**Need**
- A national postal operator is re-equipping its parcel sorters under a four-year tender. The diverters need a compact AC servo motor with a built-in optical encoder.
- It must fit existing brackets, gearboxes and drives.

**Performance**
- 200 W at 48 V: 0.64 N m continuous at 3,000 rpm, 1.92 N m peak
- Lightly loaded return moves at 4,500 rpm
- Position step of 0.05° or finer

**Interfaces**
- NEMA 23: 56.4 mm flange, 38.1 mm pilot 1.6 mm high, four holes on a 47.14 mm square for M5 or No. 10 screws, put in from the motor's side
- Shaft 9.525 mm, standing out 20.6 mm, with a flat 16 mm long and 8.6 mm over; centred on the pilot within 0.1 mm
- Drive: 10 A rms continuous, 25 A rms peak; encoder supply 5 V, 0.25 A; differential A, B, index and three commutation signals

**Loads and life**
- 196 N across the shaft at mid-projection, 68 N along it either way
- Bearing life of 10,000 h at 3,000 rpm under both
- 100 N pull on either cable

**Size and mass**
- 140 mm behind the mounting face
- Body within a 70 mm square; cable outlets on one side, up to 50 mm from the axis
- 1.25 kg with plugs

**Environment and service**
- Continuous duty at 40 °C on a 200 mm square aluminium plate
- IP54: dust, cleaning splash, gear oil
- Depots change a damaged power cable without opening the motor

**Business**
- 5,000 a year
- Price with cables and plugs: 180 euros at most; the lowest compliant bid wins
- The maker builds small motors. Tools must pay back within the 20,000 motors of the contract. Four people on one shift do the assembly, about 75 minutes a motor.

## Design

The bracket, the shaft and the drive are fixed, so my freedom lies between the mounting face and 140 mm behind it. 0.64 N m at 3,000 rpm (314 rad/s) is 201 W, so the shaft can be driven directly. The heavy mechanical case is the belt: 196 N at 10.3 mm in front of the face.

**Torque inside a 70 mm square**

I take a stator 60 mm across, 33 mm long, with a 31 mm bore. The first choice is the winding. Coils that span several teeth must cross each other at the ends and would stand out about 13 mm: 8 mm for half a pole's pitch, the rest for the crossing layers. One coil on each of twelve teeth stands out 5.3 mm. The finished motor is 127 mm long, so the spanning coils would bring it to about 142 mm and break the limit. Twelve teeth with eight poles it is.

The rotor carries two rows of eight neodymium magnets, 30 mm across. With an estimated 0.93 T in the gap, the flux of a pole is 0.93 T × 30.5 mm × 32 mm / 4 = 0.227 mWb. Sixteen turns a coil and four coils a phase make 64 turns, which gives about 0.105 N m per ampere. Rated torque then takes 6.1 A, about 6.4 A with iron losses and friction, and peak torque 18.3 A; with hot magnets I expect about 7 and 20 A.

The drive closes in on the turns from both sides. At 4,500 rpm the winding generates about 40 V peak between leads. Twenty turns a coil would generate 50 V, more than the supply. Twelve turns would need over 24 A at peak even with cold magnets, and more than the drive's 25 A when they are hot.

Cogging repeats every 15°, so I set the rows 7.5° apart. Both rows use the same sintered core, the second turned over, so one die serves. The magnets are bonded, and a 0.1 mm band of glass tape backs up the glue. At 5,000 rpm a 2.6 g magnet pulls outward with about 10 N, which the band carries easily, at about 8 MPa of hoop stress. It leaves 0.4 mm of running gap.

The 66 sheets a motor make 330,000 a year, enough for a progressive die. They are M400-50A electrical steel, bonded by their own varnish. The 24 coil ends would eat up the assembly time if joined by hand. Grooves in the rear insulator hold them in place, and a heavy-copper board drops over all of them for soldering.

**Getting the mounting screws in**

Screws come from the motor's side, and an M5 head needs 4.25 mm of radius. Beside the stator's corner there is only 2.3 mm round the hole's axis. I could relieve the corners further. That takes the iron behind the corner slots from 4.8 to 2.8 mm before any clearance, and the heads would still meet the cover. Instead I put a waist between flange and stator. Its 19 mm lets an M5 × 12 cap screw, 17 mm long overall, slip in from the corner. The length limit can afford that.

**Shaft and bearings**

The shaft is 9.525 mm outside, so the seal runs on 10 mm and the front bearing, which has to pass over that, is a 6001 with a 12 mm bore. A 608 sits 66.7 mm behind it. The front bearing carries 196 × (66.7 + 22.6) / 66.7 = 262 N, the rear one 66 N. A wave spring loads both bearings with 90 N, and with at least 75 N on a long stack. That exceeds the 68 N thrust, so the shaft does not shift when pushed inward. Pulled outward, the front bearing sees 158 N. Its equivalent load is 0.56 × 262 + 1.6 × 158 = 400 N, and (5,100 / 400)³ million turns is about 11,500 h. A short stack alone would raise the spring's force to about 105 N and cut that to about 9,700 h. Stacks more than 0.1 mm short therefore get a 0.2 mm steel shim under the rear retainer, at the cost of measuring each stack: at 45 N/mm it takes off 9 N, and (5,100 / 409)³ million turns is about 10,800 h. The shim's 23 mm hole clears the spring, which still bears on the retainer. The model shows a nominal stack, which needs no shim. All this takes the spring as rated. The life allows at most 102 N and the thrust needs at least 68 N, so springs must be sorted to within 6% of their rating.

The shaft is C45. Bending is worst where the 10 mm land meets the bearing seat: 196 N × 16.3 mm / 98 mm³ = 33 MPa. It reverses at every turn, but even tripled for the notches of step and ring groove it is 100 MPa, against the 250 MPa or so that this steel endures.

The front bearing locates the rotor. It is bonded against a shoulder and backed by a retaining ring. The rear one slides, so heat can lengthen the shaft. Pilot, face, seal bore and bearing seat are all cut from the flange side in one chucking, which is how I hold the shaft central to the pilot.

**Housings**

Bells and cover are die-cast aluminium. Cutting them from solid needs no dies but costs long machine time on every motor; over 20,000 motors the price limit favours dies. Zinc casts well too, but the three castings weigh about 0.22 kg in aluminium and would gain 0.32 kg, which takes a 1.0 kg motor past 1.25 kg. Only the front bell needs slides, four of them, for the waist. The rear bell is drafted both ways from its parting line and comes from an open-and-shut die.

Four M3 × 45 screws clamp bell, stator and bell, with 6.6 mm in the front thread. Two dowels in each bell centre the stator. In the sheets one dowel enters a round hole and the other a slot pointing at it, so a small error in dowel spacing does not matter.

**Reading the angle**

A step of 0.05° needs 1,800 lines with four counts each; I take 2,000, which gives 0.045°. A glass disc on the shaft's end runs between a collimated diode and a sensor under the encoder board. The lines are 45.6 µm apart at 14.5 mm radius, so the gap matters: 0.3 mm, set by sliding the hub against a gauge, whatever the stack's length.

The commutation tracks must agree with the magnets. Flats on the shaft clock the cores and the hub, but the parts can still leave up to 3°, which is 12° electrical. I could tighten every part, or let the encoder turn. Slots in its cast carrier allow 5° each way, and notches in the board let a driver reach the screws.

The 5 V supply decides the line drivers. Six terminated pairs take 180 mA, sensor and diode 30 mA. Two bipolar drivers can add 160 mA and break the limit; CMOS ones add about 6 mA, for 216 mA in all.

**Cables that depots can change**

The connection board has a tongue that reaches out through a notch in the rear bell. The phases are soldered to it under a moulded hood, so a new power cable needs two hood screws, an earth screw and an iron. The feedback cable plugs into the encoder board. It has a loop that lets the cover come off, and the board shuts that loop off from the turning parts. A brass ferrule crimped on each jacket lies in a cage inside the hood and takes the pull.

Each hood sits on hard seats over a sponge gasket, 3 mm thick and squeezed to 2. The model still has EPDM, which would swell in gear oil, so both gaskets must change to closed-cell FKM sponge, which costs more. I specify at most 0.2 MPa at that squeeze, which on the power gasket's 318 mm² is a push of 64 N. It acts about 15 mm from the rear edge of the hood's ears and the screws hold at 7.5 mm, so each of the two carries 64 × 15 / 7.5 / 2 = 64 N, which is little for an M2.5 screw. The feedback hood's gasket is smaller and loads its screws slightly less. An O-ring seals the cover and a two-lipped greased seal the shaft. The O-ring is FKM, because I expect about 105 °C at the rear bell; the shaft seal is FKM too.

**Assembly**

The stator is wound, soldered and varnished; the rotor is built and magnetised. The rotor goes into the front bell, then the stator is lowered over it in a guide. A ring as large as the magnet band leads it on. Rear bell, tie screws, spring and retainer follow, with the shim if the stack is short, then carrier, disc and board. Direct current locks the rotor while the encoder is zeroed. The feedback cable is passed through the cover and plugged in before the cover closes; the power cable and both hoods follow.

**Check against the brief**

- Power, torque and 4,500 rpm: met by calculation; to be tested on a brake.
- Drive current: met, about 7 A continuous and 20 A peak when hot.
- Position step: met, 0.045°. Encoder supply: met, 216 mA. The six differential signals: met.
- NEMA 23 face and shaft: met, with 5.3 mm holes. Centring within 0.1 mm: to be measured.
- Shaft loads: bending met by calculation, 100 MPa with notches against 250 MPa. Freedom from axial shift depends on the sorted springs.
- Bearing life: not shown until the spring's force is measured and held within that 6%. As rated, it gives 11,500 h at the front one with the nominal preload and 10,800 h on the shortest stack with its shim.
- Length: met, 127 mm. Body: met, 60.3 mm over the cover's lugs. Outlets: met, 44.5 mm from the axis.
- Mass: likely but not shown, an estimated 1.0 to 1.15 kg against 1.25 kg; to be weighed.
- Continuous duty at 40 °C: to be tested once the GH connectors and NBR parts are changed. I estimate 115 to 120 °C in a winding that its PET liners limit to 130 °C, and there is no temperature sensor, so the drive's overload trip must be set to protect it.
- IP54: not met until the stator's joints with both bells have sealant and the gaskets are FKM; then to be tested.
- 100 N cable pull: to be tested.
- Power cable change: met.
- Price and tool payback: not costed; parts, labour and tools must be set against 180 euros and 20,000 motors before the bid. Die-cast housings, one core for both rows and one grommet for both hoods serve them.
- Assembly in 75 minutes: to be timed. The connection board serves it.

Some weak spots stay open. The seal runs on an unhardened shaft, whose land must be hardened to at least 45 HRC. The grommets and cover bush are NBR, good to about 100 °C, which is less than I expect at the rear bell, so they must become FKM, and their temperatures need measuring. The encoder board's GH connectors are rated to 85 °C and need a hotter-rated type. The power hood's gasket also has to seal across the joint between stator and rear bell; the stator's joints with both bells still need sealant.

design.py (build123d, millimetres) builds the pieces and their assembly, and ends with product, the parts list, where each made piece names the folder of its shop programs. Its other words: bodies: what moves as one, the first standing still; joins: how the copies of a body hold; joints: a tree, each at 0 in the pose drawn; flexible: thin and springy; cables: drawn only; order: each copy with the way it comes from, and how far; show: about six seconds of the product at work; stands: false if it is held, hung or bolted down; mounted: what a wall, door or bench holds; in_place: wound, tied or threaded where it sits; carries: the load of its use; yearly: how many are made in a year; spec: the ratings, loads, sizes and flows of such a product; drives: what moves each axis. Part 1 of 2:

FILE: design.py
"""Brushless AC servo motor, 200 W, 48 V, NEMA 23 flange, with an optical encoder.

Round pieces are built about their own z axis, which points from the flange to the cover.
Stations (most names ending in _AT) are measured along that axis from the mounting face.
"""
from math import atan2, cos, degrees, hypot, radians, sin, sqrt, tan

from build123d import *


# ---- Outline of the stator and of the bells beside it
BODY = 60
BODY_FLAT = 41
LOBE_R = 3
RELIEF_R = 5
TIE_X, TIE_Y = 17.5, 26.5
TIE_HOLE = 3.4
DOWEL_D, DOWEL_L, DOWEL_IN = 2.5, 8, 4.5  # two dowels in each bell
DOWEL_X, DOWEL_Y, DOWEL_REAMER = 27.2, 12.5, 2.48
STOCK = 0.5  # left on castings where they are machined
DRAFT = 1
CORE_DRAFT = 2
LEAD_IN = 0.4
COIL_ROOM_D = 55  # hollow of both bells round the coil ends

# ---- Front bell; its face is NEMA 23
FLANGE, FLANGE_T, FLANGE_R = 56.4, 5, 3
MOUNT_PITCH, MOUNT_HOLE = 47.14, 5.3  # the holes clear M5 (ISO 273 fine) and No. 10 screws
PILOT_D, PILOT_H = 38.1, 1.6
WAIST_FLAT, WAIST_R, WAIST_TAPER = 28.8, 7, 1.2
WAIST_FROM, PLATE_AT = 7, 24
EDGE_R = 1
SEAM_W, SEAM_H = 0.6, 0.1  # where the die's slides meet, down the middle of each flat
FRONT_WALL, FRONT_FLOOR, FRONT_ROOM_DEPTH = 2.1, 3, 6.3
FRONT_BOSS_D, FRONT_BOSS_END, FRONT_RIB = 34, 19, 3
FRONT_SHOULDER_D = 24
SEAL_BORE, SEAL_OD, SEAL_W, SEAL_AT = 10, 30, 7, -1.4
SEAL_PRESS = 0.2  # the rubber case's oversize
FRONT_BEARING = (12, 28, 8, 17.1, 4.76)  # 6001: bore, outside, width, inner ring's outside, ball
FRONT_BEARING_AT = 8.3
FRONT_SEAT_PLAY = 0.02  # for the compound that bonds the outer ring against its shoulder
BORE_RING_T, BORE_GROOVE_D, BORE_GROOVE_W = 1.2, 29.4, 1.3  # DIN 472 for a bore of 28
SHAFT_RING_T, SHAFT_GROOVE_D, SHAFT_GROOVE_W = 1, 11.5, 1.1  # DIN 471 for a shaft of 12

# ---- Stator: 12 teeth, one coil on each
STATOR_AT = 33
SHEET_T, SHEETS = 0.5, 66
STACK = SHEET_T * SHEETS
TEETH = 12
STATOR_BORE = 31
TOOTH_W, TOOTH_ROOT = 4, 16.55
SLOT_MOUTH, SLOT_LIP, SLOT_FLOOR, SLOT_R = 2.4, 16.25, 26.3, 0.55  # the mouth passes a winding needle of 1.6
SHEET_DOWEL_HOLE, SHEET_DOWEL_SLOT = 2.55, 2.85  # a round hole locates each bell, a slot of that width and this length clocks it
LINER_T, LINER_SHORT, CUFF = 0.25, 0.05, 1.4  # the cuffs stand out of the stack and lap over the insulators
WEDGE_W, WEDGE_FROM = 3.9, 16.7
RING_OD, RING_FOOT = 53.6, 1.7  # the insulators' outer wall bridges the cuffs
FRONT_RING_ID, FRONT_RING_H, REAR_RING_ID, REAR_RING_H = 51.6, 5.3, 50.5, 5.8
CAP_W, CAP_H = 3.95, 3.25
CHEEK_AT, CHEEK_T, CHEEK_W, CHEEK_H = 15.5, 1, 5.6, 5
PEG_W, PEG_T, PEG_L = 3, 0.9, 2.5
GUIDE_W, GUIDE_T, GUIDE_H, GUIDE_ANGLE, GUIDE_PLAY = 2.4, 1.2, 3.3, 45, 0.1  # three posts lead the connection board onto the tails
WIRE_D, WIRE_PITCH, LAYER_TURNS = 0.85, 0.91, (9, 7)  # the pitch is the wire's size over its enamel
COIL_OUTER = (24.6, 23.8)  # the first full turn, on each flank of its tooth
COIL_FOOT, COIL_RISE, COIL_CLIMB = 1, 0.2, 0.8
TAIL_R, TAIL_OUT, TAIL_GROOVE = 25.3, 0.9, 0.95
BOARD_T = 1.6
STAR_BOARD_ID, COIL_PAD_HOLE = 30, 1.2
TONGUE_X, TONGUE_W, TONGUE_END = -3.4, 6.6, 41.5  # the board's tongue carries the phases out under the hood
LEAD_PAD_X, LEAD_PAD_Y, LEAD_PAD_PITCH, LEAD_PAD_HOLE = -5, 36.8, 2.9, 1.4

# ---- Rear bell
REAR_AT = STATOR_AT + STACK
REAR_L, REAR_PARTING, REAR_DRAFT = 11, 3.7, 0.7
TIE_SEAT, TIE_NOTCH_R = 4.7, 3.1
LOCK_WASHER_ID, LOCK_WASHER_OD, LOCK_WASHER_T = 3.1, 5.9, 0.7  # JIS B 1251 No. 2, M3
REAR_ROOM_DEPTH, REAR_FLOOR = 9.9, 12
SPIGOT_D, SPIGOT_ID, SPIGOT_END = 55.92, 49.6, 16
ORING_BORE, ORING_CORD = 53, 1.5  # fitted with silicone grease, so that the cover draws off with about 45 N
ORING_GROOVE_D, ORING_GROOVE_W, ORING_GROOVE_AT = 53.6, 2.1, 12.4
REAR_BEARING = (8, 22, 7, 12.5, 3.97)  # 608
REAR_BEARING_AT = 75.5
REAR_BOSS_D, REAR_BOSS_FROM, REAR_BOSS_END, REAR_RIB, REAR_RIB_END = 27, 8.9, 20.5, 2, 18
WAVE_OD, WAVE_ID, WAVE_T, WAVE_BITE, WAVE_TURNS, WAVES = 21.6, 17, 0.35, 0.3, 3, 3.5
RETAINER_D, RETAINER_ID, RETAINER_T, RETAINER_SCREW_R = 34, 14, 1.5, 13.8
PILLAR_R, PILLAR_W, PILLAR_END, PILLAR_PILOT_D, PILLAR_PILOT_L = 21, 5.6, 25, 46.96, 2.5
PILLAR_ANGLE, POST_ANGLE = 90, 30
LEAD_NOTCH_W, LEAD_NOTCH_DEPTH = 7.6, 8  # for the connection board's tongue
EARTH_X, EARTH_Z, EARTH_PAD_W, EARTH_PAD_L, EARTH_TURN = 3.9, 3.4, 5.8, 6.8, 20
HOOD_PAD_W, HOOD_PAD_FROM, HOOD_PAD_TO, PAD_STOCK = 5, 0.6, 10.6, 0.3  # the power hood's ears seat on these pads
LUG_T = 0.8

# ---- Cover
COVER_AT = REAR_AT + REAR_L
COVER_D, COVER_L, COVER_WALL, COVER_EDGE_R, COVER_DRAFT = 59.9, 50, 2.2, 0.8, 0.7
COVER_END_T = 2
COVER_LUG_T, COVER_LUG_BLEND = 4, 2.5
COVER_SCREW_X, COVER_SCREW_Y = 27.4, 17.8
COVER_BORE, COVER_BORE_L = 56, 5.5
PAD_W, PAD_Y = 30, 30.2  # the flat that carries the encoder's hood
CABLE_HOLE, CABLE_HOLE_Y = 9, -1.5  # the board's plug passes its bush end on
COVER_BOSS_W, COVER_BOSS_H = 6, 8  # inside, so that the hood's screws end blind
LABEL_FROM, LABEL_L, LABEL_ARC, LABEL_T = 8.5, 25, 64, 0.2
M2_HOLE, M25_HOLE = 2.4, 2.9

# ---- Rotor: 8 poles in two offset rows
SHAFT_D, SHAFT_OUT, FLAT_OVER, FLAT_L = 9.525, 20.6, 8.6, 16  # NEMA 23, 3/8 inch
CENTRE_HOLE_D = 2.5
SEAL_LAND_AT, FRONT_SEAT_AT = -2.2, 6
COLLAR_D, REAR_COLLAR_D = 15, 10
CORE_BORE, CORE_D, MAGNET_L, END_PLAY = 12, 23.8, 16, 0.1  # each magnet has that play at each end
CORE_PRESS = 0.04  # the seat has a straight knurl, which keeps the aluminium rings fast when hot
ROW_L = MAGNET_L + 2 * END_PLAY
CORE_L = 2 * ROW_L
CORE_AT = STATOR_AT + (STACK - CORE_L) / 2
CORE_RIB_W, CORE_RIB_H = 0.8, 0.7
BALANCE_T, BALANCE_LEAD, BALANCE_HOLE, BALANCE_HOLE_R = 3, 0.6, 3, 10.5
POLES, ROW_OFFSET = 8, 7.5
ROTOR_D, MAGNET_EDGE, MAGNET_ARC, GLUE_LINE = 30, 1, 40.5, 0.1  # toughened acrylic, thick enough to take up the unlike expansion
BAND_T = 0.1
BALANCE_D = ROTOR_D + 2 * BAND_T
STUB_D, STUB_AT, SHAFT_END = 6.99, 83.5, 105
# Flats, from the axis. The shaft's three are milled in one set-up and clock magnets, hub and disc to each other.
CORE_FLAT, STUB_FLAT, STUB_FLAT_AT, DISC_FLAT, FLAT_PLAY = 5.2, 3, 96, 4.45, 0.03

# ---- Encoder
CARRIER_AT = REAR_AT + PILLAR_END
CARRIER_D, CARRIER_ID, CARRIER_BORE, DECK_T, SKIRT_H = 50, 16, 47, 3, 2
CARRIER_WALL, CARRIER_WALL_H, CARRIER_WALL_ARC = 2, 13, 44  # a key reaches the hub's screw between the walls
POST_R, POST_D, POST_H = 22, 5, 15.5
BOARD_DOWEL_ANGLE = 12  # beside two of the posts
TRIM_ANGLE = 5  # the carrier turns so far each way in its slots; the flats, ribs and dowels leave 3 degrees at most
TRACK_R = 14.5
WINDOW_W, WINDOW_FROM, WINDOW_TO = 5, 12, 21.5
HOLDER_D, HOLDER_H, HOLDER_EAR_T, HOLDER_PITCH, LED_SEAT = 7.8, 8, 2, 12.4, 3.4
LED_D, LED_FLANGE_D, LED_FLANGE_T, LED_H, LED_LEAD, LENS_D, LENS_H = 4.7, 5.4, 0.3, 4.6, 4, 4, 1.2  # TO-18 can
HUB_D, HUB_BORE, HUB_L, HUB_SCREW_Z, HUB_SCREW_L = 14, 7, 8.5, -5.3, 4
HUB_FLANGE_D, HUB_FLANGE_T, HUB_SEAT_D, HUB_SEAT_L = 18, 2, 9.95, 1.4
DISC_D, DISC_ID, DISC_T = 33.2, 10, 1
SENSOR, SENSOR_T = 5, 0.9
# The lines' pitch is 45.6 um; in parallel light of 850 nm their shadow keeps 93% of its contrast over this gap, and 87% over 0.1 more.
DISC_GAP = 0.3  # set by sliding the hub against a gauge on the posts, whatever the stack's length
BOARD_AT = CARRIER_AT + POST_H
DISC_AT = BOARD_AT - SENSOR_T - DISC_GAP - DISC_T
BOARD_HOLE, BOARD_DOWEL_HOLE, BOARD_NOTCH_W, WIRE_NOTCH_W, WIRE_NOTCH_R = 2.2, 2.55, 7, 4, 20.5
FEEDBACK_PINS, FEEDBACK_SOCKET = 14, (0, -11)
LAMP_PINS, LAMP_SOCKET = 2, (13.5, 0)
PIN_PITCH, SOCKET_W, SOCKET_H, PLUG_H = 1.25, 4.25, 4.05, 7.3  # JST GH, top entry; the last is its height when mated
SOCKET_FLOOR, SOCKET_WALL, LATCH_W, LATCH_BARB, LATCH_TOP = 1.6, 0.65, 2, 0.4, 3

# ---- Cable outlets and plugs
POWER_HOOD, FEEDBACK_HOOD = (33, 28, 26), (30, 24, 23)  # width, length, pitch of the screws
HOOD_H, HOOD_WALL, HOOD_R, HOOD_DRAFT = 12.5, 1.8, 3.5, 1.5
HOOD_BACK, HOOD_EAR_T, HOOD_NOTCH, HOOD_NOTCH_R = 7.5, 4, 2.9, 1
COLLAR_OD, HEEL_D, HEEL_Y = 5, 3, 5.3  # the feedback hood stands on these
POWER_HOOD_Z, FEEDBACK_HOOD_Z = 3.1, 41.5  # the screws' places on the rear bell and on the cover
POWER_THREAD_L, FEEDBACK_THREAD_L = 4.7, 4.8
CABLE_D, CABLE_H = 7, 5
# Closed-cell EPDM sponge, squeezed by a third: 0.08 MPa, so it pushes on a hood with about 25 N and follows it for 1 mm.
GASKET_W, GASKET_T, SQUEEZE = 3, 3, 0.5  # squeezed by so much from each side
HOOD_LIFT = GASKET_T - 2 * SQUEEZE
GROMMET_W, GROMMET_NOSE, GROMMET_BITE = 10, 3, 0.25
GROMMET_FLANGE_W, GROMMET_FLANGE_H, GROMMET_FLANGE_T = 13, 9, 1.2
FERRULE_AF, FERRULE_L, FERRULE_BORE = 9, 4, 6.5  # as crimped into the jacket
CAGE_FROM, CAGE_RIB, CAGE_PLAY = 3.4, 1.3, 0.15  # the ferrule's pocket, behind the hood's front face
BUSH_L, BUSH_BORE, BUSH_FLANGE_D, BUSH_FLANGE_T, BUSH_PRESS = 3.5, 7.2, 10.8, 1, 0.2
POWER_PLUG = (18, 24, 50)  # barrel, flange, length: CPC shell size 11
FEEDBACK_PLUG = (24, 32, 54)  # CPC shell size 17
POWER_POLES, FEEDBACK_POLES = 4, 16
CABLE_BEND_R, PLUG_Y = 23, 84
CORE_WIRE_D, PAIR_D, LAMP_WIRE_D = 1.6, 1.4, 0.8
LOOP_X, LOOP_R, LOOP_EXIT_R = 12.5, 10, 7  # the service loop inside the cover

UP = (Align.CENTER, Align.CENTER, Align.MIN)
DOWN = (Align.CENTER, Align.CENTER, Align.MAX)


def slope(angle):
    return tan(radians(angle))


def corners(x, y):
    return [(x, y), (-x, y), (-x, -y), (x, -y)]


def circle_of(radius, count, start=0):
    return [(radius * cos(radians(start + k * 360 / count)), radius * sin(radians(start + k * 360 / count))) for k in range(count)]


TIES = corners(TIE_X, TIE_Y)
DOWELS = corners(DOWEL_X, DOWEL_Y)[::2]
MOUNTS = corners(MOUNT_PITCH / 2, MOUNT_PITCH / 2)
COVER_SCREWS = corners(COVER_SCREW_X, COVER_SCREW_Y)
RETAINER_SCREWS = circle_of(RETAINER_SCREW_R, 3, POST_ANGLE)
PILLARS = circle_of(PILLAR_R, 3, PILLAR_ANGLE)
POSTS = circle_of(POST_R, 3, POST_ANGLE)
HOLDER_SCREWS = [(TRACK_R, HOLDER_PITCH / 2), (TRACK_R, -HOLDER_PITCH / 2)]
BOARD_DOWELS = [circle_of(POST_R, 3, POST_ANGLE + side * BOARD_DOWEL_ANGLE)[k] for k, side in ((0, 1), (2, -1))]
POWER_SCREWS, FEEDBACK_SCREWS = (corners(pitch / 2, 0)[:2] for _, _, pitch in (POWER_HOOD, FEEDBACK_HOOD))
LEAD_PADS = [(LEAD_PAD_X, LEAD_PAD_Y + k * LEAD_PAD_PITCH) for k in (-1, 0, 1)]
POWER_SEAT = Plane((0, BODY / 2, POWER_HOOD_Z), x_dir=(-1, 0, 0), z_dir=(0, 1, 0))
FEEDBACK_SEAT = Plane((0, PAD_Y - FEEDBACK_HOOD_Z * slope(COVER_DRAFT), FEEDBACK_HOOD_Z), x_dir=(-1, 0, 0), z_dir=(0, 1, slope(COVER_DRAFT)))


def section(*points):
    """Half a section through the axis, from (radius, height) points; a third size rounds that corner."""
    with BuildSketch(Plane.XZ) as half:
        Polygon(*[p[:2] for p in points], align=None)
        for r, z, rounding in (p for p in points if len(p) > 2):
            fillet(half.vertices().sort_by_distance((r, z))[0], rounding)
    return half.sketch


def body_outline(inset=0):
    """A square with its four corners relieved."""
    across, flat = BODY - 2 * inset, BODY_FLAT - 2 * inset
    with BuildSketch() as outline:
        Rectangle(across, flat)
        Rectangle(flat, across)
        fillet([v for v in outline.vertices() if max(abs(v.X), abs(v.Y)) < BODY_FLAT / 2 + 1], RELIEF_R + inset)
        fillet([v for v in outline.vertices() if abs(abs(v.X) + abs(v.Y) - (across + flat) / 2) < 1e-6], LOBE_R - inset)
    return outline.sketch


def edges_at(builder, z):
    return builder.edges().filter_by(lambda e: abs(e.bounding_box().min.Z - z) + abs(e.bounding_box().max.Z - z) < 1e-3)


TAP_DRILL = {2: 1.6, 2.5: 2.05, 3: 2.5}
PITCH = {2: 0.4, 2.5: 0.45, 3: 0.5}


def drilled_depth(d, thread):
    return thread + 3 * PITCH[d]


def tapped_hole(d, thread):
    """The room of a blind tapped hole, from z = 0 down."""
    core, floor = TAP_DRILL[d] / 2, drilled_depth(d, thread)
    with BuildPart() as room:
        revolve(section((0, 0), (d / 2, 0), (d / 2, -thread), (core, -thread), (core, -floor), (0, -floor - core * slope(20))), Axis.Z)
    return room.part


def dowel_hole():
    """The room of a reamed dowel hole with its lead-in, from z = 0 down."""
    r, pilot, floor = DOWEL_REAMER / 2, DOWEL_D / 2 - 0.05, DOWEL_IN + 1
    with BuildPart() as room:
        revolve(section((0, 0), (r + 0.2, 0), (r, -0.2), (r, -DOWEL_IN - 0.3), (pilot, -DOWEL_IN - 0.3), (pilot, -floor), (0, -floor - pilot * slope(20))), Axis.Z)
    return room.part


# ---------------------------------------------------------------- housing

def waist_hollow():
    """One corner hollow of the waist; a slide forms it, so its floor falls outward."""
    size, hole = BODY, MOUNT_PITCH / 2
    with BuildPart() as hollow:
        with BuildSketch():
            with Locations(((WAIST_FLAT + size) / 2,) * 2):
                RectangleRounded(size, size, WAIST_R)
        extrude(amount=STATOR_AT)
        split(bisect_by=Plane((hole, hole, FLANGE_T), z_dir=(slope(DRAFT), slope(DRAFT), sqrt(2))))
        fillet(hollow.faces().sort_by(Axis.Z)[0].edges(), EDGE_R)
    return hollow.part


def front_plate():
    """The front bell's rear plate; its front face is drafted for the slides."""
    rise, end = BODY / 2 * slope(DRAFT), STATOR_AT + STOCK
    with BuildPart() as plate:
        extrude(Plane.XY.offset(PLATE_AT - 1) * body_outline(), amount=end - PLATE_AT + 1)
        revolve(section((0, PLATE_AT - rise), (BODY, PLATE_AT + rise), (BODY, end), (0, end)), Axis.Z, mode=Mode.INTERSECT)
        fillet(plate.faces().filter_by(GeomType.CONE)[0].outer_wire().edges(), EDGE_R)
    return plate.part


def slide_seam():
    """The hairline ridge down the middle of one flat of the waist."""
    fall = (PLATE_AT - WAIST_FROM) * slope(WAIST_TAPER)
    with BuildPart() as seam:
        for z, x in ((EDGE_R, FLANGE / 2), (WAIST_FROM, FLANGE / 2), (PLATE_AT + 1, FLANGE / 2 - fall - slope(WAIST_TAPER))):
            with BuildSketch(Plane.XY.offset(z)):
                Polygon((x - SEAM_H, -SEAM_W), (x + SEAM_H, 0), (x - SEAM_H, SEAM_W), align=None)
        loft(ruled=True)
    return seam.part


def waist_room(inset):
    """The core's section in the waist: it follows the four hollows."""
    with BuildSketch() as room:
        Circle(FLANGE / 2 - FRONT_WALL - inset)
        with Locations(*corners(WAIST_FLAT / 2 + WAIST_R, WAIST_FLAT / 2 + WAIST_R)):
            Circle(WAIST_R + FRONT_WALL + inset, mode=Mode.SUBTRACT)
        fillet(room.vertices().filter_by(lambda v: v.Y and hypot(v.X, v.Y) > FLANGE / 2 - FRONT_WALL - inset - 0.01), 2.5 - inset)
    return room.sketch


def front_bell_casting():
    room_floor, room_r = STATOR_AT - FRONT_ROOM_DEPTH, COIL_ROOM_D / 2
    seal_end, bearing_end = SEAL_AT + SEAL_W, FRONT_BEARING_AT + FRONT_BEARING[2]
    nose, lean = -PILOT_H - STOCK, slope(CORE_DRAFT)
    with BuildPart() as bell:
        # Flange and waist
        with BuildSketch(Plane.XY.offset(-STOCK)):
            RectangleRounded(FLANGE, FLANGE, FLANGE_R)
        extrude(amount=WAIST_FROM + STOCK)
        extrude(bell.faces().sort_by(Axis.Z)[-1], amount=PLATE_AT + 1 - WAIST_FROM, taper=WAIST_TAPER)
        chamfer(edges_at(bell, -STOCK), EDGE_R)
        with PolarLocations(0, 4):
            add(waist_hollow(), mode=Mode.SUBTRACT)
        add(front_plate())
        with PolarLocations(0, 4):
            add(slide_seam())
        revolve(section((0, nose), (PILOT_D / 2 + STOCK, nose), (PILOT_D / 2 + STOCK + 0.1, 0), (0, 0)), Axis.Z)
        # Room for the coil ends, and the cored waist
        revolve(section((0, room_floor), (room_r - 0.25, room_floor, 0.8), (room_r, STATOR_AT + STOCK), (0, STATOR_AT + STOCK)), Axis.Z, mode=Mode.SUBTRACT)
        loft([Plane.XY.offset(z) * waist_room((room_floor - z) * slope(1.3)) for z in (FRONT_FLOOR, room_floor)], ruled=True, mode=Mode.SUBTRACT)
        fillet(edges_at(bell, FRONT_FLOOR), EDGE_R)
        # Bearing boss, tied to the wall by four ribs
        boss_r = FRONT_BOSS_D / 2
        revolve(section((0, 0), (boss_r + 1.6, 0), (boss_r + 1.6, FRONT_FLOOR), (boss_r + 0.5, FRONT_FLOOR, EDGE_R), (boss_r, FRONT_BOSS_END), (0, FRONT_BOSS_END)), Axis.Z)
        with BuildSketch(Plane.XY.offset(1)):
            with PolarLocations(boss_r + 2, 4, 45):
                Rectangle(6, FRONT_RIB + 0.6)
        extrude(amount=FRONT_BOSS_END - 2, taper=DRAFT)
        # Cored bore
        seal_r, seat_r, neck_r = SEAL_OD / 2 - 0.3, FRONT_BEARING[1] / 2 - 0.3, FRONT_SHOULDER_D / 2 - 0.3
        revolve(section((0, nose), (seal_r, nose), (seal_r - SEAL_W * lean, seal_end - STOCK), (seat_r, seal_end - STOCK),
                        (seat_r - (bearing_end - seal_end) * lean, bearing_end - STOCK), (neck_r, bearing_end - STOCK),
                        (neck_r - 0.15, FRONT_BOSS_END), (0, FRONT_BOSS_END)), Axis.Z, mode=Mode.SUBTRACT)
    return bell.part


def front_face_profile():
    """The pilot and the mounting face, from the bore outward."""
    r = PILOT_D / 2
    return [(r - 0.3, -PILOT_H), (r, -PILOT_H + 0.3), (r, 0), (FLANGE * 0.72, 0)]


def front_bore_profile():
    """The seats of the seal and the front bearing, from the mouth inward."""
    seal_r, seat_r, neck_r = SEAL_OD / 2, (FRONT_BEARING[1] + FRONT_SEAT_PLAY) / 2, FRONT_SHOULDER_D / 2
    seal_end, bearing_end = SEAL_AT + SEAL_W, FRONT_BEARING_AT + FRONT_BEARING[2]
    return [(seal_r + LEAD_IN, -PILOT_H), (seal_r, -PILOT_H + LEAD_IN), (seal_r, seal_end), (seat_r + 0.3, seal_end), (seat_r, seal_end + 0.3),
            (seat_r, bearing_end), (neck_r, bearing_end), (neck_r, FRONT_BOSS_END + 1)]


def make_front_bell():
    face, bore = front_face_profile(), front_bore_profile()
    groove_from = FRONT_BEARING_AT - BORE_GROOVE_W
    with BuildPart() as bell:
        add(front_bell_casting())
        revolve(section((0, -5), (0, bore[-1][1]), *bore[::-1], *face, (face[-1][0], -5)), Axis.Z, mode=Mode.SUBTRACT)
        with Locations((0, 0, groove_from)):
            Cylinder(BORE_GROOVE_D / 2, BORE_GROOVE_W, align=UP, mode=Mode.SUBTRACT)
        split(bisect_by=Plane.XY.offset(STATOR_AT), keep=Keep.BOTTOM)
        with Locations(*MOUNTS):
            Cylinder(MOUNT_HOLE / 2, FLANGE_T + 1, align=UP, mode=Mode.SUBTRACT)
        with Locations(Plane.XY.offset(STATOR_AT)):
            with Locations(*TIES):
                Cylinder(3 / 2, STATOR_AT - PLATE_AT + 1, align=DOWN, mode=Mode.SUBTRACT)  # M3
            with Locations(*DOWELS):
                add(dowel_hole(), mode=Mode.SUBTRACT)
    return bell.part


def rear_bell_casting():
    room_r, lean, parting = COIL_ROOM_D / 2, slope(CORE_DRAFT), Plane.XY.offset(REAR_PARTING)
    boss_end, spigot_end = REAR_BOSS_END + STOCK, SPIGOT_END + STOCK
    with BuildPart() as bell:
        # Outside, drafted both ways from the parting line
        loft([Plane.XY.offset(z) * body_outline(abs(z - REAR_PARTING) * slope(REAR_DRAFT)) for z in (-STOCK, REAR_PARTING, REAR_L + STOCK)], ruled=True)
        # Pads for the earth lug and for the hood's ears
        for places, width, start, end in (([EARTH_X], EARTH_PAD_W, -STOCK, EARTH_PAD_L), ([x for x, _ in POWER_SCREWS], HOOD_PAD_W, HOOD_PAD_FROM, HOOD_PAD_TO)):
            with BuildSketch(parting, mode=Mode.PRIVATE) as pads:
                with Locations(*[(x, BODY / 2) for x in places]):
                    Rectangle(width, 2 * (HOOD_LIFT + PAD_STOCK))
            extrude(pads.sketch, amount=end - REAR_PARTING, taper=CORE_DRAFT)
            extrude(pads.sketch, amount=start - REAR_PARTING, taper=CORE_DRAFT)
        # Notches for the heads of the tie screws
        with BuildSketch(Plane.XY.offset(TIE_SEAT)):
            with Locations(*corners(TIE_X - TIE_NOTCH_R + 6, TIE_Y - TIE_NOTCH_R + 6)):
                RectangleRounded(12, 12, TIE_NOTCH_R)
        extrude(amount=REAR_L, taper=-DRAFT, mode=Mode.SUBTRACT)
        # Floor, spigot and bearing boss
        spigot_r, inner_r, boss_r = SPIGOT_D / 2 + 0.3, SPIGOT_ID / 2, REAR_BOSS_D / 2
        revolve(section((0, REAR_L), (spigot_r + 0.12, REAR_L), (spigot_r, spigot_end), (inner_r, spigot_end), (inner_r - 0.25, REAR_FLOOR, EDGE_R),
                        (boss_r + 0.35, REAR_FLOOR, EDGE_R), (boss_r, boss_end), (0, boss_end)), Axis.Z)
        # Bosses for the retainer, pillars for the encoder, and their ribs
        with BuildSketch(Plane.XY.offset(REAR_L)):
            with Locations(*RETAINER_SCREWS):
                Circle(PILLAR_W / 2 + 0.3)
        extrude(amount=boss_end - REAR_L, taper=CORE_DRAFT)
        with BuildSketch(Plane.XY.offset(REAR_L)):
            with PolarLocations(PILLAR_R + 1.2, 3, PILLAR_ANGLE):
                SlotCenterToCenter(2.4, PILLAR_W + 0.7)
        extrude(amount=PILLAR_END + STOCK - REAR_L, taper=1.5)
        with BuildSketch(Plane.XY.offset(REAR_L)):
            with PolarLocations((boss_r + PILLAR_R - 1) / 2, 3, PILLAR_ANGLE):
                Rectangle(PILLAR_R - boss_r + 1, REAR_RIB + 0.5)
        extrude(amount=REAR_RIB_END - REAR_L, taper=CORE_DRAFT)
        # Room for the coil ends, cored bore, and the notch for the tongue
        seat_r = REAR_BEARING[1] / 2 - 0.3
        revolve(section((0, -STOCK), (room_r + 0.1, -STOCK), (room_r - 0.25, REAR_ROOM_DEPTH, 0.8), (seat_r, REAR_ROOM_DEPTH),
                        (seat_r - (boss_end - REAR_ROOM_DEPTH) * lean, boss_end), (0, boss_end)), Axis.Z, mode=Mode.SUBTRACT)
        revolve(section((seat_r + 0.1, REAR_BOSS_FROM), (boss_r - 0.7, REAR_BOSS_FROM), (boss_r + 0.3, REAR_ROOM_DEPTH), (seat_r, REAR_ROOM_DEPTH)), Axis.Z)
        with BuildSketch(Plane.XZ.offset(-room_r + 2)) as notch:
            with Locations((TONGUE_X, -1)):
                Trapezoid(LEAD_NOTCH_W + 0.6, LEAD_NOTCH_DEPTH + 1, 90 - CORE_DRAFT, align=(Align.CENTER, Align.MIN))
            fillet(notch.vertices().group_by(Axis.Y)[-1], 0.8)
        extrude(amount=-8, mode=Mode.SUBTRACT)
    return bell.part


def rear_face_profile():
    """The encoder's pilot, the cover's spigot and its face, from the pillars' tops down."""
    pilot, spigot, step = PILLAR_PILOT_D / 2, SPIGOT_D / 2, PILLAR_END - PILLAR_PILOT_L
    return [(pilot - 0.3, PILLAR_END), (pilot, PILLAR_END - 0.3), (pilot, step), (spigot - 0.6, step), (spigot - 0.6, SPIGOT_END),
            (spigot, SPIGOT_END - 0.6), (spigot, REAR_L), (BODY * 0.62, REAR_L)]


def rear_bore_profile():
    """The retainer's seat and the rear bearing's bore, from the pillars' tops down."""
    clear, seat = RETAINER_D / 2 + 0.6, REAR_BEARING[1] / 2
    return [(clear, PILLAR_END), (clear, REAR_BOSS_END), (seat + 0.3, REAR_BOSS_END), (seat, REAR_BOSS_END - 0.3), (seat, REAR_BOSS_FROM - 1)]


COVER_THREAD_L, RETAINER_THREAD_L, PILLAR_THREAD_L, POST_THREAD_L = 7, 5.5, 6, 5.5
EARTH_SEAT = Plane((EARTH_X, BODY / 2 + HOOD_LIFT, EARTH_Z), x_dir=(-1, 0, 0), z_dir=(0, 1, 0))


def make_rear_bell():
    face, bore, seat = rear_face_profile(), rear_bore_profile(), REAR_BEARING[1] / 2
    with BuildPart() as bell:
        add(rear_bell_casting())
        revolve(section((0, PILLAR_END + 2), (0, bore[-1][1]), *bore[::-1], *face, (face[-1][0], PILLAR_END + 2)), Axis.Z, mode=Mode.SUBTRACT)
        revolve(section((ORING_GROOVE_D / 2, ORING_GROOVE_AT), (BODY / 2, ORING_GROOVE_AT), (BODY / 2, ORING_GROOVE_AT + ORING_GROOVE_W),
                        (ORING_GROOVE_D / 2, ORING_GROOVE_AT + ORING_GROOVE_W)), Axis.Z, mode=Mode.SUBTRACT)
        split(bisect_by=Plane.XY)
        with Locations((0, 0, REAR_BOSS_FROM)):
            Cone(seat + 0.6, seat, 0.6, align=UP, mode=Mode.SUBTRACT)
        with Locations(*TIES):
            Cylinder(TIE_HOLE / 2, TIE_SEAT, align=UP, mode=Mode.SUBTRACT)
        with Locations(*DOWELS):
            add(dowel_hole(), rotation=(180, 0, 0), mode=Mode.SUBTRACT)
        for places, z, thread in ((COVER_SCREWS, REAR_L, COVER_THREAD_L), (RETAINER_SCREWS, REAR_BOSS_END, RETAINER_THREAD_L), (PILLARS, PILLAR_END, PILLAR_THREAD_L)):
            with Locations(*[(x, y, z) for x, y in places]):
                add(tapped_hole(2.5, thread), mode=Mode.SUBTRACT)
        split(bisect_by=EARTH_SEAT, keep=Keep.BOTTOM)
        with Locations(POWER_SEAT.offset(HOOD_LIFT)), Locations(*POWER_SCREWS):
            add(tapped_hole(2.5, POWER_THREAD_L), mode=Mode.SUBTRACT)
        with Locations(EARTH_SEAT):
            Cylinder(3 / 2, 7, align=DOWN, mode=Mode.SUBTRACT)  # M3
    return bell.part


def cover_casting():
    r, length, lean = COVER_D / 2, COVER_L, slope(COVER_DRAFT)
    with BuildPart() as cover:
        revolve(section((0, -STOCK), (r + STOCK * lean, -STOCK), (r - length * lean, length), (0, length)), Axis.Z)
        fillet(edges_at(cover, length), COVER_EDGE_R)
        # Lugs
        with BuildSketch(Plane.XY.offset(-STOCK)):
            RectangleRounded(BODY + 0.3, BODY_FLAT + 0.3, LOBE_R)
        extrude(amount=COVER_LUG_T + STOCK, taper=DRAFT)
        roots = [e for e in cover.edges() if e.length < COVER_LUG_T + 1 and abs(abs(e.center().Y) - BODY_FLAT / 2) < 0.5 and hypot(e.center().X, e.center().Y) < r + 0.1 and 0 < e.center().Z < COVER_LUG_T - 1]
        fillet(roots, COVER_LUG_BLEND)
        # Flat for the hood
        with BuildSketch(Plane.XY.offset(-STOCK)):
            with Locations((0, PAD_Y + STOCK * lean)):
                RectangleRounded(PAD_W + 2 * length * lean, 12, 1.5, align=(Align.CENTER, Align.MAX))
        extrude(amount=length - COVER_EDGE_R + STOCK, taper=COVER_DRAFT)
        inner, depth = r - COVER_WALL, length - COVER_END_T
        revolve(section((0, -STOCK), (inner, -STOCK), (inner - depth * lean, depth), (0, depth)), Axis.Z, mode=Mode.SUBTRACT)
        fillet(edges_at(cover, depth), EDGE_R)
        # Bosses behind the hood's screws
        with BuildSketch(Plane.XY.offset(depth + 0.5)):
            with Locations(*[(x, FEEDBACK_SEAT.origin.Y - 1) for x, _ in FEEDBACK_SCREWS]):
                RectangleRounded(COVER_BOSS_W + 0.6, COVER_BOSS_H - 0.7, 1.5, align=(Align.CENTER, Align.MAX))
        extrude(amount=FEEDBACK_HOOD_Z - COVER_BOSS_W / 2 - depth - 0.5, taper=CORE_DRAFT)
    return cover.part


def cover_bore_profile():
    """The seat for spigot and O-ring, from the mouth inward."""
    r = COVER_BORE / 2
    return [(r + 0.35, 0), (r, 1), (r, COVER_BORE_L), (r - 0.8, COVER_BORE_L + 0.8)]


def make_cover():
    bore = cover_bore_profile()
    with BuildPart() as cover:
        add(cover_casting())
        split(bisect_by=Plane.XY)
        revolve(section((0, 0), *bore, (0, bore[-1][1])), Axis.Z, mode=Mode.SUBTRACT)
        with Locations(*COVER_SCREWS):
            Cylinder(M25_HOLE / 2, COVER_LUG_T, align=UP, mode=Mode.SUBTRACT)
        with Locations(FEEDBACK_SEAT):
            with Locations(*FEEDBACK_SCREWS):
                add(tapped_hole(2.5, FEEDBACK_THREAD_L), mode=Mode.SUBTRACT)
            with Locations((0, CABLE_HOLE_Y)):
                CounterSinkHole(CABLE_HOLE / 2, CABLE_HOLE / 2 + LEAD_IN, 5, 90)
    return cover.part


LABEL_R = COVER_D / 2 - (LABEL_FROM + LABEL_L / 2) * slope(COVER_DRAFT) + 0.03


def make_label():
    """Its middle lies at the origin, and it curves down round the y axis."""
    with BuildPart() as label:
        with BuildSketch(Plane.XZ):
            with BuildLine():
                outer = CenterArc((0, -LABEL_R), LABEL_R + LABEL_T, 90 - LABEL_ARC / 2, LABEL_ARC)
                inner = CenterArc((0, -LABEL_R), LABEL_R, 90 - LABEL_ARC / 2, LABEL_ARC)
                Line(outer @ 0, inner @ 0)
                Line(outer @ 1, inner @ 1)
            make_face()
        extrude(amount=LABEL_L / 2, both=True)
    return label.part


# ---------------------------------------------------------------- stator

HALF_PITCH = radians(180 / TEETH)
TOOTH_ANGLES = [k * 360 / TEETH for k in range(TEETH)]


def slot_points():
    """One side of the slot that lies along x: mouth, lip, root of the tooth's tip, floor."""
    side = lambda x: x * tan(HALF_PITCH) - TOOTH_W / 2 / cos(HALF_PITCH)
    root = TOOTH_ROOT * cos(HALF_PITCH) + TOOTH_W / 2 * sin(HALF_PITCH)
    return [(STATOR_BORE / 2 - 1, SLOT_MOUTH / 2), (SLOT_LIP, SLOT_MOUTH / 2), (root, side(root)), (SLOT_FLOOR, side(SLOT_FLOOR))]


def slot_outline():
    side = slot_points()
    with BuildSketch() as slot:
        Polygon(*[(x, -y) for x, y in side], *side[::-1], align=None)
        fillet([v for v in slot.vertices() if v.X > SLOT_LIP + 0.1], SLOT_R)
    return slot.sketch


def dowel_slot():
    """It points at the round dowel hole, so it takes up any error in the dowels' distance."""
    with BuildSketch() as slot:
        with Locations(DOWELS[1]):
            SlotOverall(SHEET_DOWEL_SLOT, SHEET_DOWEL_HOLE, rotation=degrees(atan2(DOWEL_Y, DOWEL_X)))
    return slot.sketch


def make_lamination():
    # Non-oriented electrical steel (EN 10106), bought as strip with its insulating and bonding varnish on both faces
    with BuildPart() as sheet:
        with BuildSketch():
            add(body_outline())
            Circle(STATOR_BORE / 2, mode=Mode.SUBTRACT)
            with PolarLocations(0, TEETH, 180 / TEETH):
                add(slot_outline(), mode=Mode.SUBTRACT)
            with Locations(*TIES):
                Circle(TIE_HOLE / 2, mode=Mode.SUBTRACT)
            with Locations(DOWELS[0]):
                Circle(SHEET_DOWEL_HOLE / 2, mode=Mode.SUBTRACT)
            add(dowel_slot(), mode=Mode.SUBTRACT)
        extrude(amount=SHEET_T)
    return sheet.part


def liner_side():
    """From the liner's edge at the slot's mouth, behind the tooth's tip and along its flank, to the corner of the slot's floor."""
    lip, root, floor = (Vector(*p) for p in slot_points()[1:])
    return [lip + (root - lip).normalized() * LINER_SHORT, root, floor]


LINER_L = STACK + 2 * CUFF


def make_slot_liner():
    """Film folded to a U with two lips; it lies as the slot along x does."""
    side = liner_side()
    with BuildPart() as liner:
        with BuildSketch():
            with BuildLine():
                FilletPolyline(*side, *[(p.X, -p.Y) for p in side[::-1]], radius=SLOT_R)
                offset(amount=LINER_T, side=Side.RIGHT)
            make_face()
        extrude(amount=LINER_L)
    return liner.part


def make_slot_wedge():
    """A strip of film that slides in behind the liner's lips and shuts the slot's mouth."""
    with BuildPart() as wedge:
        Box(WEDGE_W, LINER_L, LINER_T, align=(Align.CENTER, Align.MIN, Align.MIN))
    return wedge.part


def insulator(wall_id, height):
    """Lies on the stack at z = 0: a cap and a cheek on each tooth, between the liners' cuffs, an outer wall, and pegs that enter the slots."""
    inner, outer, lean = wall_id / 2, RING_OD / 2, (height - RING_FOOT) * slope(0.7)
    with BuildPart() as moulding:
        revolve(section((inner, RING_FOOT), (outer, RING_FOOT), (outer - lean, height), (inner + lean, height)), Axis.Z)
        with BuildPart(mode=Mode.PRIVATE) as tooth:
            with Locations((CHEEK_AT, 0)):
                Box(outer - 0.2 - CHEEK_AT, CAP_W, RING_FOOT, align=(Align.MIN, Align.CENTER, Align.MIN))
            with BuildSketch(Plane.YZ.offset(CHEEK_AT + CHEEK_T / 2)):
                with BuildLine():
                    crown = ThreePointArc((-CAP_W / 2, RING_FOOT), (0, CAP_H), (CAP_W / 2, RING_FOOT))
                    Line(crown @ 1, crown @ 0)
                make_face()
            extrude(amount=inner + 0.4 - CHEEK_AT - CHEEK_T / 2)
            with BuildSketch(Plane.XY.offset(RING_FOOT)):
                with Locations((CHEEK_AT + CHEEK_T / 2, 0)):
                    Rectangle(CHEEK_T, CHEEK_W)
            extrude(amount=CHEEK_H - RING_FOOT, taper=0.7)
        with PolarLocations(0, TEETH):
            add(tooth.part)
        with BuildSketch(Plane.XY.offset(RING_FOOT + 1)):
            with PolarLocations(SLOT_FLOOR - LINER_T - 0.04 - PEG_T / 2, TEETH, 180 / TEETH):
                Rectangle(PEG_T, PEG_W)
        extrude(amount=-PEG_L - RING_FOOT - 1)
    return moulding.part


def make_end_insulator():
    return insulator(FRONT_RING_ID, FRONT_RING_H)


GUIDE_R = (REAR_RING_ID + RING_OD) / 4


def make_terminal_insulator():
    """A groove in its wall holds each coil's tail in place, and three pointed posts enter the board before the tails do."""
    with BuildPart() as moulding:
        add(insulator(REAR_RING_ID, REAR_RING_H))
        with BuildSketch(Plane.XY.offset(RING_FOOT)):
            with Locations(*[Pos(p) * Rot(0, 0, a) * Pos(-0.5, 0) for k, a in enumerate(TOOTH_ANGLES) for p in coil_ends(k)]):
                SlotCenterToCenter(1, TAIL_GROOVE)
        extrude(amount=REAR_RING_H, mode=Mode.SUBTRACT)
        with BuildSketch(Plane.XY.offset(REAR_RING_H)):
            with PolarLocations(GUIDE_R, 3, GUIDE_ANGLE):
                Rectangle(GUIDE_T, GUIDE_W)
        extrude(amount=GUIDE_H, taper=0.5)
        chamfer(edges_at(moulding, REAR_RING_H + GUIDE_H).filter_by(lambda e: e.length < GUIDE_T), 0.7)
    return moulding.part


def conductors():
    """Where the wire crosses the stack, in winding order: inward in the first layer, outward in the grooves of that layer.

    The second layer stops two turns short of the tooth's tip, which leaves the needle a lane of 2.3 between two coils.
    """
    low = TOOTH_W / 2 + LINER_T + WIRE_PITCH / 2
    high = low + WIRE_PITCH * cos(radians(30))
    first = [(COIL_OUTER[k % 2] - k // 2 * WIRE_PITCH, -low * (-1) ** k) for k in range(2 * LAYER_TURNS[0] - 1)]
    second = [(COIL_OUTER[1 - k % 2] + (0.5 - (k + 1) // 2) * WIRE_PITCH, high * (-1) ** k) for k in range(2 * LAYER_TURNS[1] - 1)]
    return [(sqrt(TAIL_R ** 2 - low ** 2), low), *first, *second[::-1], (sqrt(TAIL_R ** 2 - high ** 2), -high)]


def coil_levels():
    """Where each straight run of the wire begins and ends; the second layer climbs and rides over the first one's end turns."""
    rises = [0] * (2 * LAYER_TURNS[0] - 1) + [COIL_CLIMB] + [COIL_RISE] * (2 * LAYER_TURNS[1] - 1)
    tail = STACK + REAR_RING_H + BOARD_T + TAIL_OUT
    return [tail, *[STACK + COIL_FOOT + z if k % 2 else -COIL_FOOT - z for k, z in enumerate(rises)], tail]


def make_coil():
    """One wire, needle-wound round the tooth that lies along x; both ends stand out at the rear."""
    places, levels = conductors(), coil_levels()
    with BuildPart() as coil:
        with BuildLine() as wire:
            for here, there, start, end in zip(places, [*places[1:], None], levels, levels[1:]):
                Line((*here, start), (*here, end))
                if there:
                    TangentArc((*here, end), (*there, end), tangent=(0, 0, end - start))
        with BuildSketch(Plane.XY.offset(levels[0])):
            with Locations(places[0]):
                Circle(WIRE_D / 2)
        sweep(path=wire.wire())
    return coil.part


def coil_ends(k):
    """Start and finish of coil k, seen along the axis."""
    return [tuple(Vector(*p).rotate(Axis.Z, TOOTH_ANGLES[k]))[:2] for p in (conductors()[0], conductors()[-1])]


def connection_board_outline():
    """A ring with notches for the insulator's posts, and a tongue that reaches out through the rear bell."""
    with BuildSketch() as outline:
        Circle(RING_OD / 2)
        with Locations((TONGUE_X, 0)):
            RectangleRounded(TONGUE_W, TONGUE_END, 1, align=(Align.CENTER, Align.MIN))
        fillet(outline.vertices().filter_by(lambda v: v.Y > 0 and abs(hypot(v.X, v.Y) - RING_OD / 2) < 1e-3 and abs(v.X - TONGUE_X) < TONGUE_W), 0.5)
        Circle(STAR_BOARD_ID / 2, mode=Mode.SUBTRACT)
        with PolarLocations(RING_OD / 2, 3, GUIDE_ANGLE):
            RectangleRounded(RING_OD - REAR_RING_ID + 0.6, GUIDE_W + GUIDE_PLAY, 0.5, mode=Mode.SUBTRACT)
    return outline.sketch


def make_connection_board():
    with BuildPart() as board:
        with BuildSketch():
            add(connection_board_outline())
            with Locations(*[p for k in range(TEETH) for p in coil_ends(k)]):
                Circle(COIL_PAD_HOLE / 2, mode=Mode.SUBTRACT)
            with Locations(*LEAD_PADS):
                Circle(LEAD_PAD_HOLE / 2, mode=Mode.SUBTRACT)
        extrude(amount=BOARD_T)
    return board.part


# ---------------------------------------------------------------- rotor

COLLAR_AT = FRONT_BEARING_AT + FRONT_BEARING[2]
CORE_SEAT_AT, CORE_SEAT_END = CORE_AT - BALANCE_T, CORE_AT + CORE_L + BALANCE_T
BEARING_PRESS = 0.006  # k5
SHAFT_STEPS = [  # diameter, from, to
    (SHAFT_D, -SHAFT_OUT, SEAL_LAND_AT),
    (SEAL_BORE, SEAL_LAND_AT, FRONT_SEAT_AT),  # the seal's land: plunge-ground free of lead, Ra 0.2 to 0.8 (DIN 3760)
    (FRONT_BEARING[0] + BEARING_PRESS, FRONT_SEAT_AT, COLLAR_AT),
    (COLLAR_D, COLLAR_AT, CORE_SEAT_AT),
    (CORE_BORE + CORE_PRESS, CORE_SEAT_AT, CORE_SEAT_END + 1),
    (REAR_COLLAR_D, CORE_SEAT_END + 1, REAR_BEARING_AT),
    (REAR_BEARING[0] + BEARING_PRESS, REAR_BEARING_AT, STUB_AT),
    (STUB_D, STUB_AT, SHAFT_END),
]


def shaft_profile():
    """Each step has a lead-in on the side that its part comes from."""
    points = []
    for k, (d, start, end) in enumerate(SHAFT_STEPS):
        before = SHAFT_STEPS[k - 1][0] if k else 0
        after = SHAFT_STEPS[k + 1][0] if k + 1 < len(SHAFT_STEPS) else 0
        r, lead, tail = d / 2, min(0.3, (d - before) / 2), min(0.3, (d - after) / 2)
        points += [(r - lead, start), (r, start + 0.3)] if lead > 0 else [(r, start)]
        points += [(r, end - 0.3), (r - tail, end)] if tail > 0 else [(r, end)]
    return [p for p, q in zip(points, points[1:] + [(0, 0)]) if hypot(p[0] - q[0], p[1] - q[1]) > 1e-6]


SHAFT_FLATS = [  # from the axis, from, to
    (FLAT_OVER - SHAFT_D / 2, -SHAFT_OUT, FLAT_L - SHAFT_OUT),
    (CORE_FLAT, CORE_AT - 0.3, CORE_SEAT_END + 1),
    (STUB_FLAT, STUB_FLAT_AT, SHAFT_END),
]


def make_shaft():
    centre, groove_from = CENTRE_HOLE_D / 2, FRONT_BEARING_AT - SHAFT_GROOVE_W
    with BuildPart() as shaft:
        revolve(section((0, -SHAFT_OUT + centre / slope(30)), (centre, -SHAFT_OUT), *shaft_profile(), (centre, SHAFT_END), (0, SHAFT_END - centre / slope(30))), Axis.Z)
        revolve(section((SHAFT_GROOVE_D / 2, groove_from), (COLLAR_D, groove_from), (COLLAR_D, FRONT_BEARING_AT), (SHAFT_GROOVE_D / 2, FRONT_BEARING_AT)), Axis.Z, mode=Mode.SUBTRACT)
        for flat, start, end in SHAFT_FLATS:
            with Locations((-flat, 0, start)):
                Box(COLLAR_D, COLLAR_D, end - start, align=(Align.MAX, Align.CENTER, Align.MIN), mode=Mode.SUBTRACT)
    return shaft.part


def flatted_hole(d, flat):
    """A round hole with a flat toward -x, and play for the flat that enters it."""
    with BuildSketch() as hole:
        Circle(d / 2)
        split(bisect_by=Plane.YZ.offset(-flat - FLAT_PLAY))
    return hole.sketch


def core_outline():
    """Ribs space the magnets. They stand half the rows' offset off the flat, so the second core is the first turned over."""
    with BuildSketch() as outline:
        Circle(CORE_D / 2)
        with PolarLocations(CORE_D / 2, POLES, (360 / POLES + ROW_OFFSET) / 2):
            RectangleRounded(2 * CORE_RIB_H, CORE_RIB_W, 0.25)
    return outline.sketch


def make_rotor_core():
    """Carries one row of magnets."""
    with BuildPart() as core:
        extrude(core_outline(), amount=ROW_L)
        extrude(flatted_hole(CORE_BORE, CORE_FLAT), amount=ROW_L, mode=Mode.SUBTRACT)
    return core.part


def make_balance_ring():
    """As large as the banded magnets, it leads the stator over them. Its holes take the balancing putty."""
    with BuildPart() as ring:
        Cylinder(BALANCE_D / 2, BALANCE_T, align=UP)
        chamfer(ring.edges().filter_by(GeomType.CIRCLE), BALANCE_LEAD)
        Hole(CORE_BORE / 2)
        chamfer(ring.edges().filter_by(GeomType.CIRCLE).sort_by(SortBy.RADIUS)[:2], 0.3)
        with PolarLocations(BALANCE_HOLE_R, POLES):
            Hole(BALANCE_HOLE / 2)
    return ring.part


def make_magnet():
    seat = CORE_D / 2 + GLUE_LINE
    with BuildPart() as magnet:
        with BuildSketch():
            with BuildLine():
                back = CenterArc((0, 0), seat, -MAGNET_ARC / 2, MAGNET_ARC)
                tips = [back @ k * (1 + MAGNET_EDGE / seat) for k in (0, 1)]
                ThreePointArc(tips[0], (ROTOR_D / 2, 0), tips[1])
                Line(back @ 0, tips[0])
                Line(back @ 1, tips[1])
            make_face()
        extrude(amount=MAGNET_L)
    return magnet.part


def make_magnet_band():
    with BuildPart() as band:
        Cylinder(ROTOR_D / 2 + BAND_T, CORE_L - 2 * END_PLAY, align=UP)
        Hole(ROTOR_D / 2)
    return band.part

def make_rear_retainer():
    with BuildPart() as retainer:
        with BuildSketch():
            Circle(RETAINER_D / 2)
            Circle(RETAINER_ID / 2, mode=Mode.SUBTRACT)
            with Locations(*RETAINER_SCREWS):
                Circle(M25_HOLE / 2, mode=Mode.SUBTRACT)
        extrude(amount=RETAINER_T)
    return retainer.part


# ---------------------------------------------------------------- encoder

def carrier_casting():
    r, bore, hole = CARRIER_D / 2, CARRIER_BORE / 2 - 0.3, CARRIER_ID / 2
    wall_foot = r - 0.1 - CARRIER_WALL
    with BuildPart() as carrier:
        # Deck and skirt
        revolve(section((hole, -STOCK), (bore - 0.1, -STOCK, 0.8), (bore, -SKIRT_H - STOCK), (r, -SKIRT_H - STOCK), (r - 0.1, DECK_T), (hole + 0.2, DECK_T)), Axis.Z)
        with BuildSketch(Plane.XY.offset(DECK_T)):
            for k in range(3):
                SlotArc(CenterArc((0, 0), wall_foot + CARRIER_WALL / 2 - 0.1, POST_ANGLE + 120 * k - CARRIER_WALL_ARC / 2, CARRIER_WALL_ARC, mode=Mode.PRIVATE), CARRIER_WALL)
        extrude(amount=CARRIER_WALL_H - DECK_T, taper=1.5)
        with BuildSketch(Plane.XY.offset(DECK_T)):
            with Locations(POSTS[1]):
                Circle(POST_D / 2 + 0.35)
            for post, dowel in zip(POSTS[::2], BOARD_DOWELS):
                SlotCenterPoint((Vector(post) + dowel) / 2, dowel, POST_D + 0.7)
        extrude(amount=POST_H + STOCK - DECK_T, taper=1.5)
        # Slots for setting the zero, and the window for the lamp's leads
        with BuildSketch(Plane.XY.offset(-STOCK)):
            with PolarLocations(PILLAR_R, 3, PILLAR_ANGLE):
                SlotCenterToCenter(2 * PILLAR_R * slope(TRIM_ANGLE), M25_HOLE, rotation=90)
            with Locations(((WINDOW_FROM + WINDOW_TO) / 2, 0)):
                RectangleRounded(WINDOW_TO - WINDOW_FROM, WINDOW_W, 1.5)
        extrude(amount=DECK_T + STOCK, taper=-CORE_DRAFT, mode=Mode.SUBTRACT)
    return carrier.part


def carrier_bore_profile():
    """The pilot bore and the seat, from the skirt's edge inward."""
    r = CARRIER_BORE / 2
    return [(r + 0.3, -SKIRT_H), (r, -SKIRT_H + 0.3), (r, 0), (CARRIER_ID / 2 - 1, 0)]


def make_encoder_carrier():
    bore = carrier_bore_profile()
    with BuildPart() as carrier:
        add(carrier_casting())
        split(bisect_by=Plane.XY.offset(-SKIRT_H))
        split(bisect_by=Plane.XY.offset(POST_H), keep=Keep.BOTTOM)
        revolve(section((0, -SKIRT_H), *bore, (0, 0)), Axis.Z, mode=Mode.SUBTRACT)
        with Locations(*[(x, y, POST_H) for x, y in POSTS]):
            add(tapped_hole(2, POST_THREAD_L), mode=Mode.SUBTRACT)
        with Locations(*[(x, y, POST_H) for x, y in BOARD_DOWELS]):
            add(dowel_hole(), mode=Mode.SUBTRACT)
        with Locations(*HOLDER_SCREWS):
            Cylinder(2 / 2, DECK_T, align=UP, mode=Mode.SUBTRACT)  # M2
    return carrier.part


def make_lamp_holder():
    """The diode is pushed in from below, up to its flange."""
    r, lean = HOLDER_D / 2, slope(DRAFT)
    wide, narrow = LED_FLANGE_D / 2 + 0.1, LED_D / 2 + 0.05
    with BuildPart() as holder:
        with BuildSketch():
            SlotCenterToCenter(HOLDER_PITCH, 5, rotation=90)
        extrude(amount=HOLDER_EAR_T, taper=DRAFT)
        Cone(r, r - HOLDER_H * lean, HOLDER_H, align=UP)
        revolve(section((0, 0), (wide + LED_SEAT * lean, 0), (wide, LED_SEAT), (narrow, LED_SEAT), (narrow + 0.05, HOLDER_H), (0, HOLDER_H)), Axis.Z, mode=Mode.SUBTRACT)
        with GridLocations(0, HOLDER_PITCH, 1, 2):
            Hole(M2_HOLE / 2)
    return holder.part


def hub_profile():
    """The hub's outside, from its mouth to the disc's seat; z = 0 lies under the disc."""
    return [(HUB_D / 2 - 0.3, -HUB_L), (HUB_D / 2, 0.3 - HUB_L), (HUB_D / 2, -HUB_FLANGE_T), (HUB_FLANGE_D / 2, -HUB_FLANGE_T), (HUB_FLANGE_D / 2, 0),
            (HUB_SEAT_D / 2, 0), (HUB_SEAT_D / 2, HUB_SEAT_L - 0.3), (HUB_SEAT_D / 2 - 0.3, HUB_SEAT_L)]


HUB_SCREW_SEAT = Plane((-STUB_FLAT, 0, HUB_SCREW_Z), x_dir=(0, 0, 1), z_dir=(-1, 0, 0))


def make_disc_hub():
    """It slides on the shaft; its set screw bears on the shaft's flat, and a flat in line with the screw clocks the disc."""
    bore = HUB_BORE / 2
    with BuildPart() as hub:
        revolve(section(*hub_profile(), (bore, HUB_SEAT_L), (bore, 0.3 - HUB_L), (bore + 0.3, -HUB_L)), Axis.Z)
        with Locations((-DISC_FLAT, 0, 0)):
            Box(HUB_SEAT_D, HUB_SEAT_D, HUB_SEAT_L, align=(Align.MAX, Align.CENTER, Align.MIN), mode=Mode.SUBTRACT)
        with Locations(HUB_SCREW_SEAT):
            Cylinder(3 / 2, HUB_D / 2, align=UP, mode=Mode.SUBTRACT)  # M3
    return hub.part


def make_code_disc():
    """Its chrome faces the sensor. The index and the commutation tracks are printed from the flat in its hole."""
    with BuildPart() as disc:
        Cylinder(DISC_D / 2, DISC_T, align=UP)
        extrude(flatted_hole(DISC_ID, DISC_FLAT), amount=DISC_T, mode=Mode.SUBTRACT)
    return disc.part


def encoder_board_outline():
    """Round, with notches for a driver to reach the carrier's screws and one for the lamp's leads. It shuts the cable's loop off from all that turns."""
    with BuildSketch() as outline:
        Circle(CARRIER_D / 2)
        with PolarLocations(PILLAR_R + 3.5, 3, PILLAR_ANGLE):
            SlotCenterToCenter(6, BOARD_NOTCH_W, mode=Mode.SUBTRACT)
        with Locations((WIRE_NOTCH_R + 3, 0)):
            SlotCenterToCenter(6, WIRE_NOTCH_W, mode=Mode.SUBTRACT)
    return outline.sketch


def make_encoder_board():
    with BuildPart() as board:
        extrude(encoder_board_outline(), amount=BOARD_T)
        with Locations(*POSTS):
            Hole(BOARD_HOLE / 2)
        with Locations(*BOARD_DOWELS):
            Hole(BOARD_DOWEL_HOLE / 2)
    return board.part


# ---------------------------------------------------------------- cable outlets

def hood_front(size):
    """The face where the cable leaves; a hood's origin lies between its screws, and the cable leaves toward -y."""
    return HOOD_BACK - size[1]


def ferrule_place(size):
    return hood_front(size) + CAGE_FROM + CAGE_RIB + CAGE_PLAY + FERRULE_L / 2


def hood_outline(size, inset=0):
    width, length, _ = size
    with BuildSketch() as outline:
        with Locations((0, HOOD_BACK - length / 2)):
            RectangleRounded(width - 2 * inset, length - 2 * inset, HOOD_R - inset)
    return outline.sketch


def hood_notches(size, more=0):
    """The two corners that are left open for the ears."""
    width, _, pitch = size
    inward = width / 2 - HOOD_NOTCH - more
    with BuildSketch() as notches:
        with Locations(*corners(pitch / 2 + inward, inward)[:2]):
            RectangleRounded(width, width, HOOD_NOTCH_R + more)
    return notches.sketch


def hood_room(size, wall=HOOD_WALL):
    with BuildSketch() as room:
        add(hood_outline(size, wall))
        add(hood_notches(size, wall), mode=Mode.SUBTRACT)
    return room.sketch


def arch(width, foot, y):
    """A section that is round about the cable, and widens down to its foot."""
    with BuildSketch(Plane.XZ.offset(-y)) as shape:
        with BuildLine():
            top = CenterArc((0, CABLE_H), width / 2, 3, 174)
            spread = width / 2 + (CABLE_H - foot) * slope(3)
            Polyline(top @ 1, (-spread, foot), (spread, foot), top @ 0)
        make_face()
    return shape.sketch
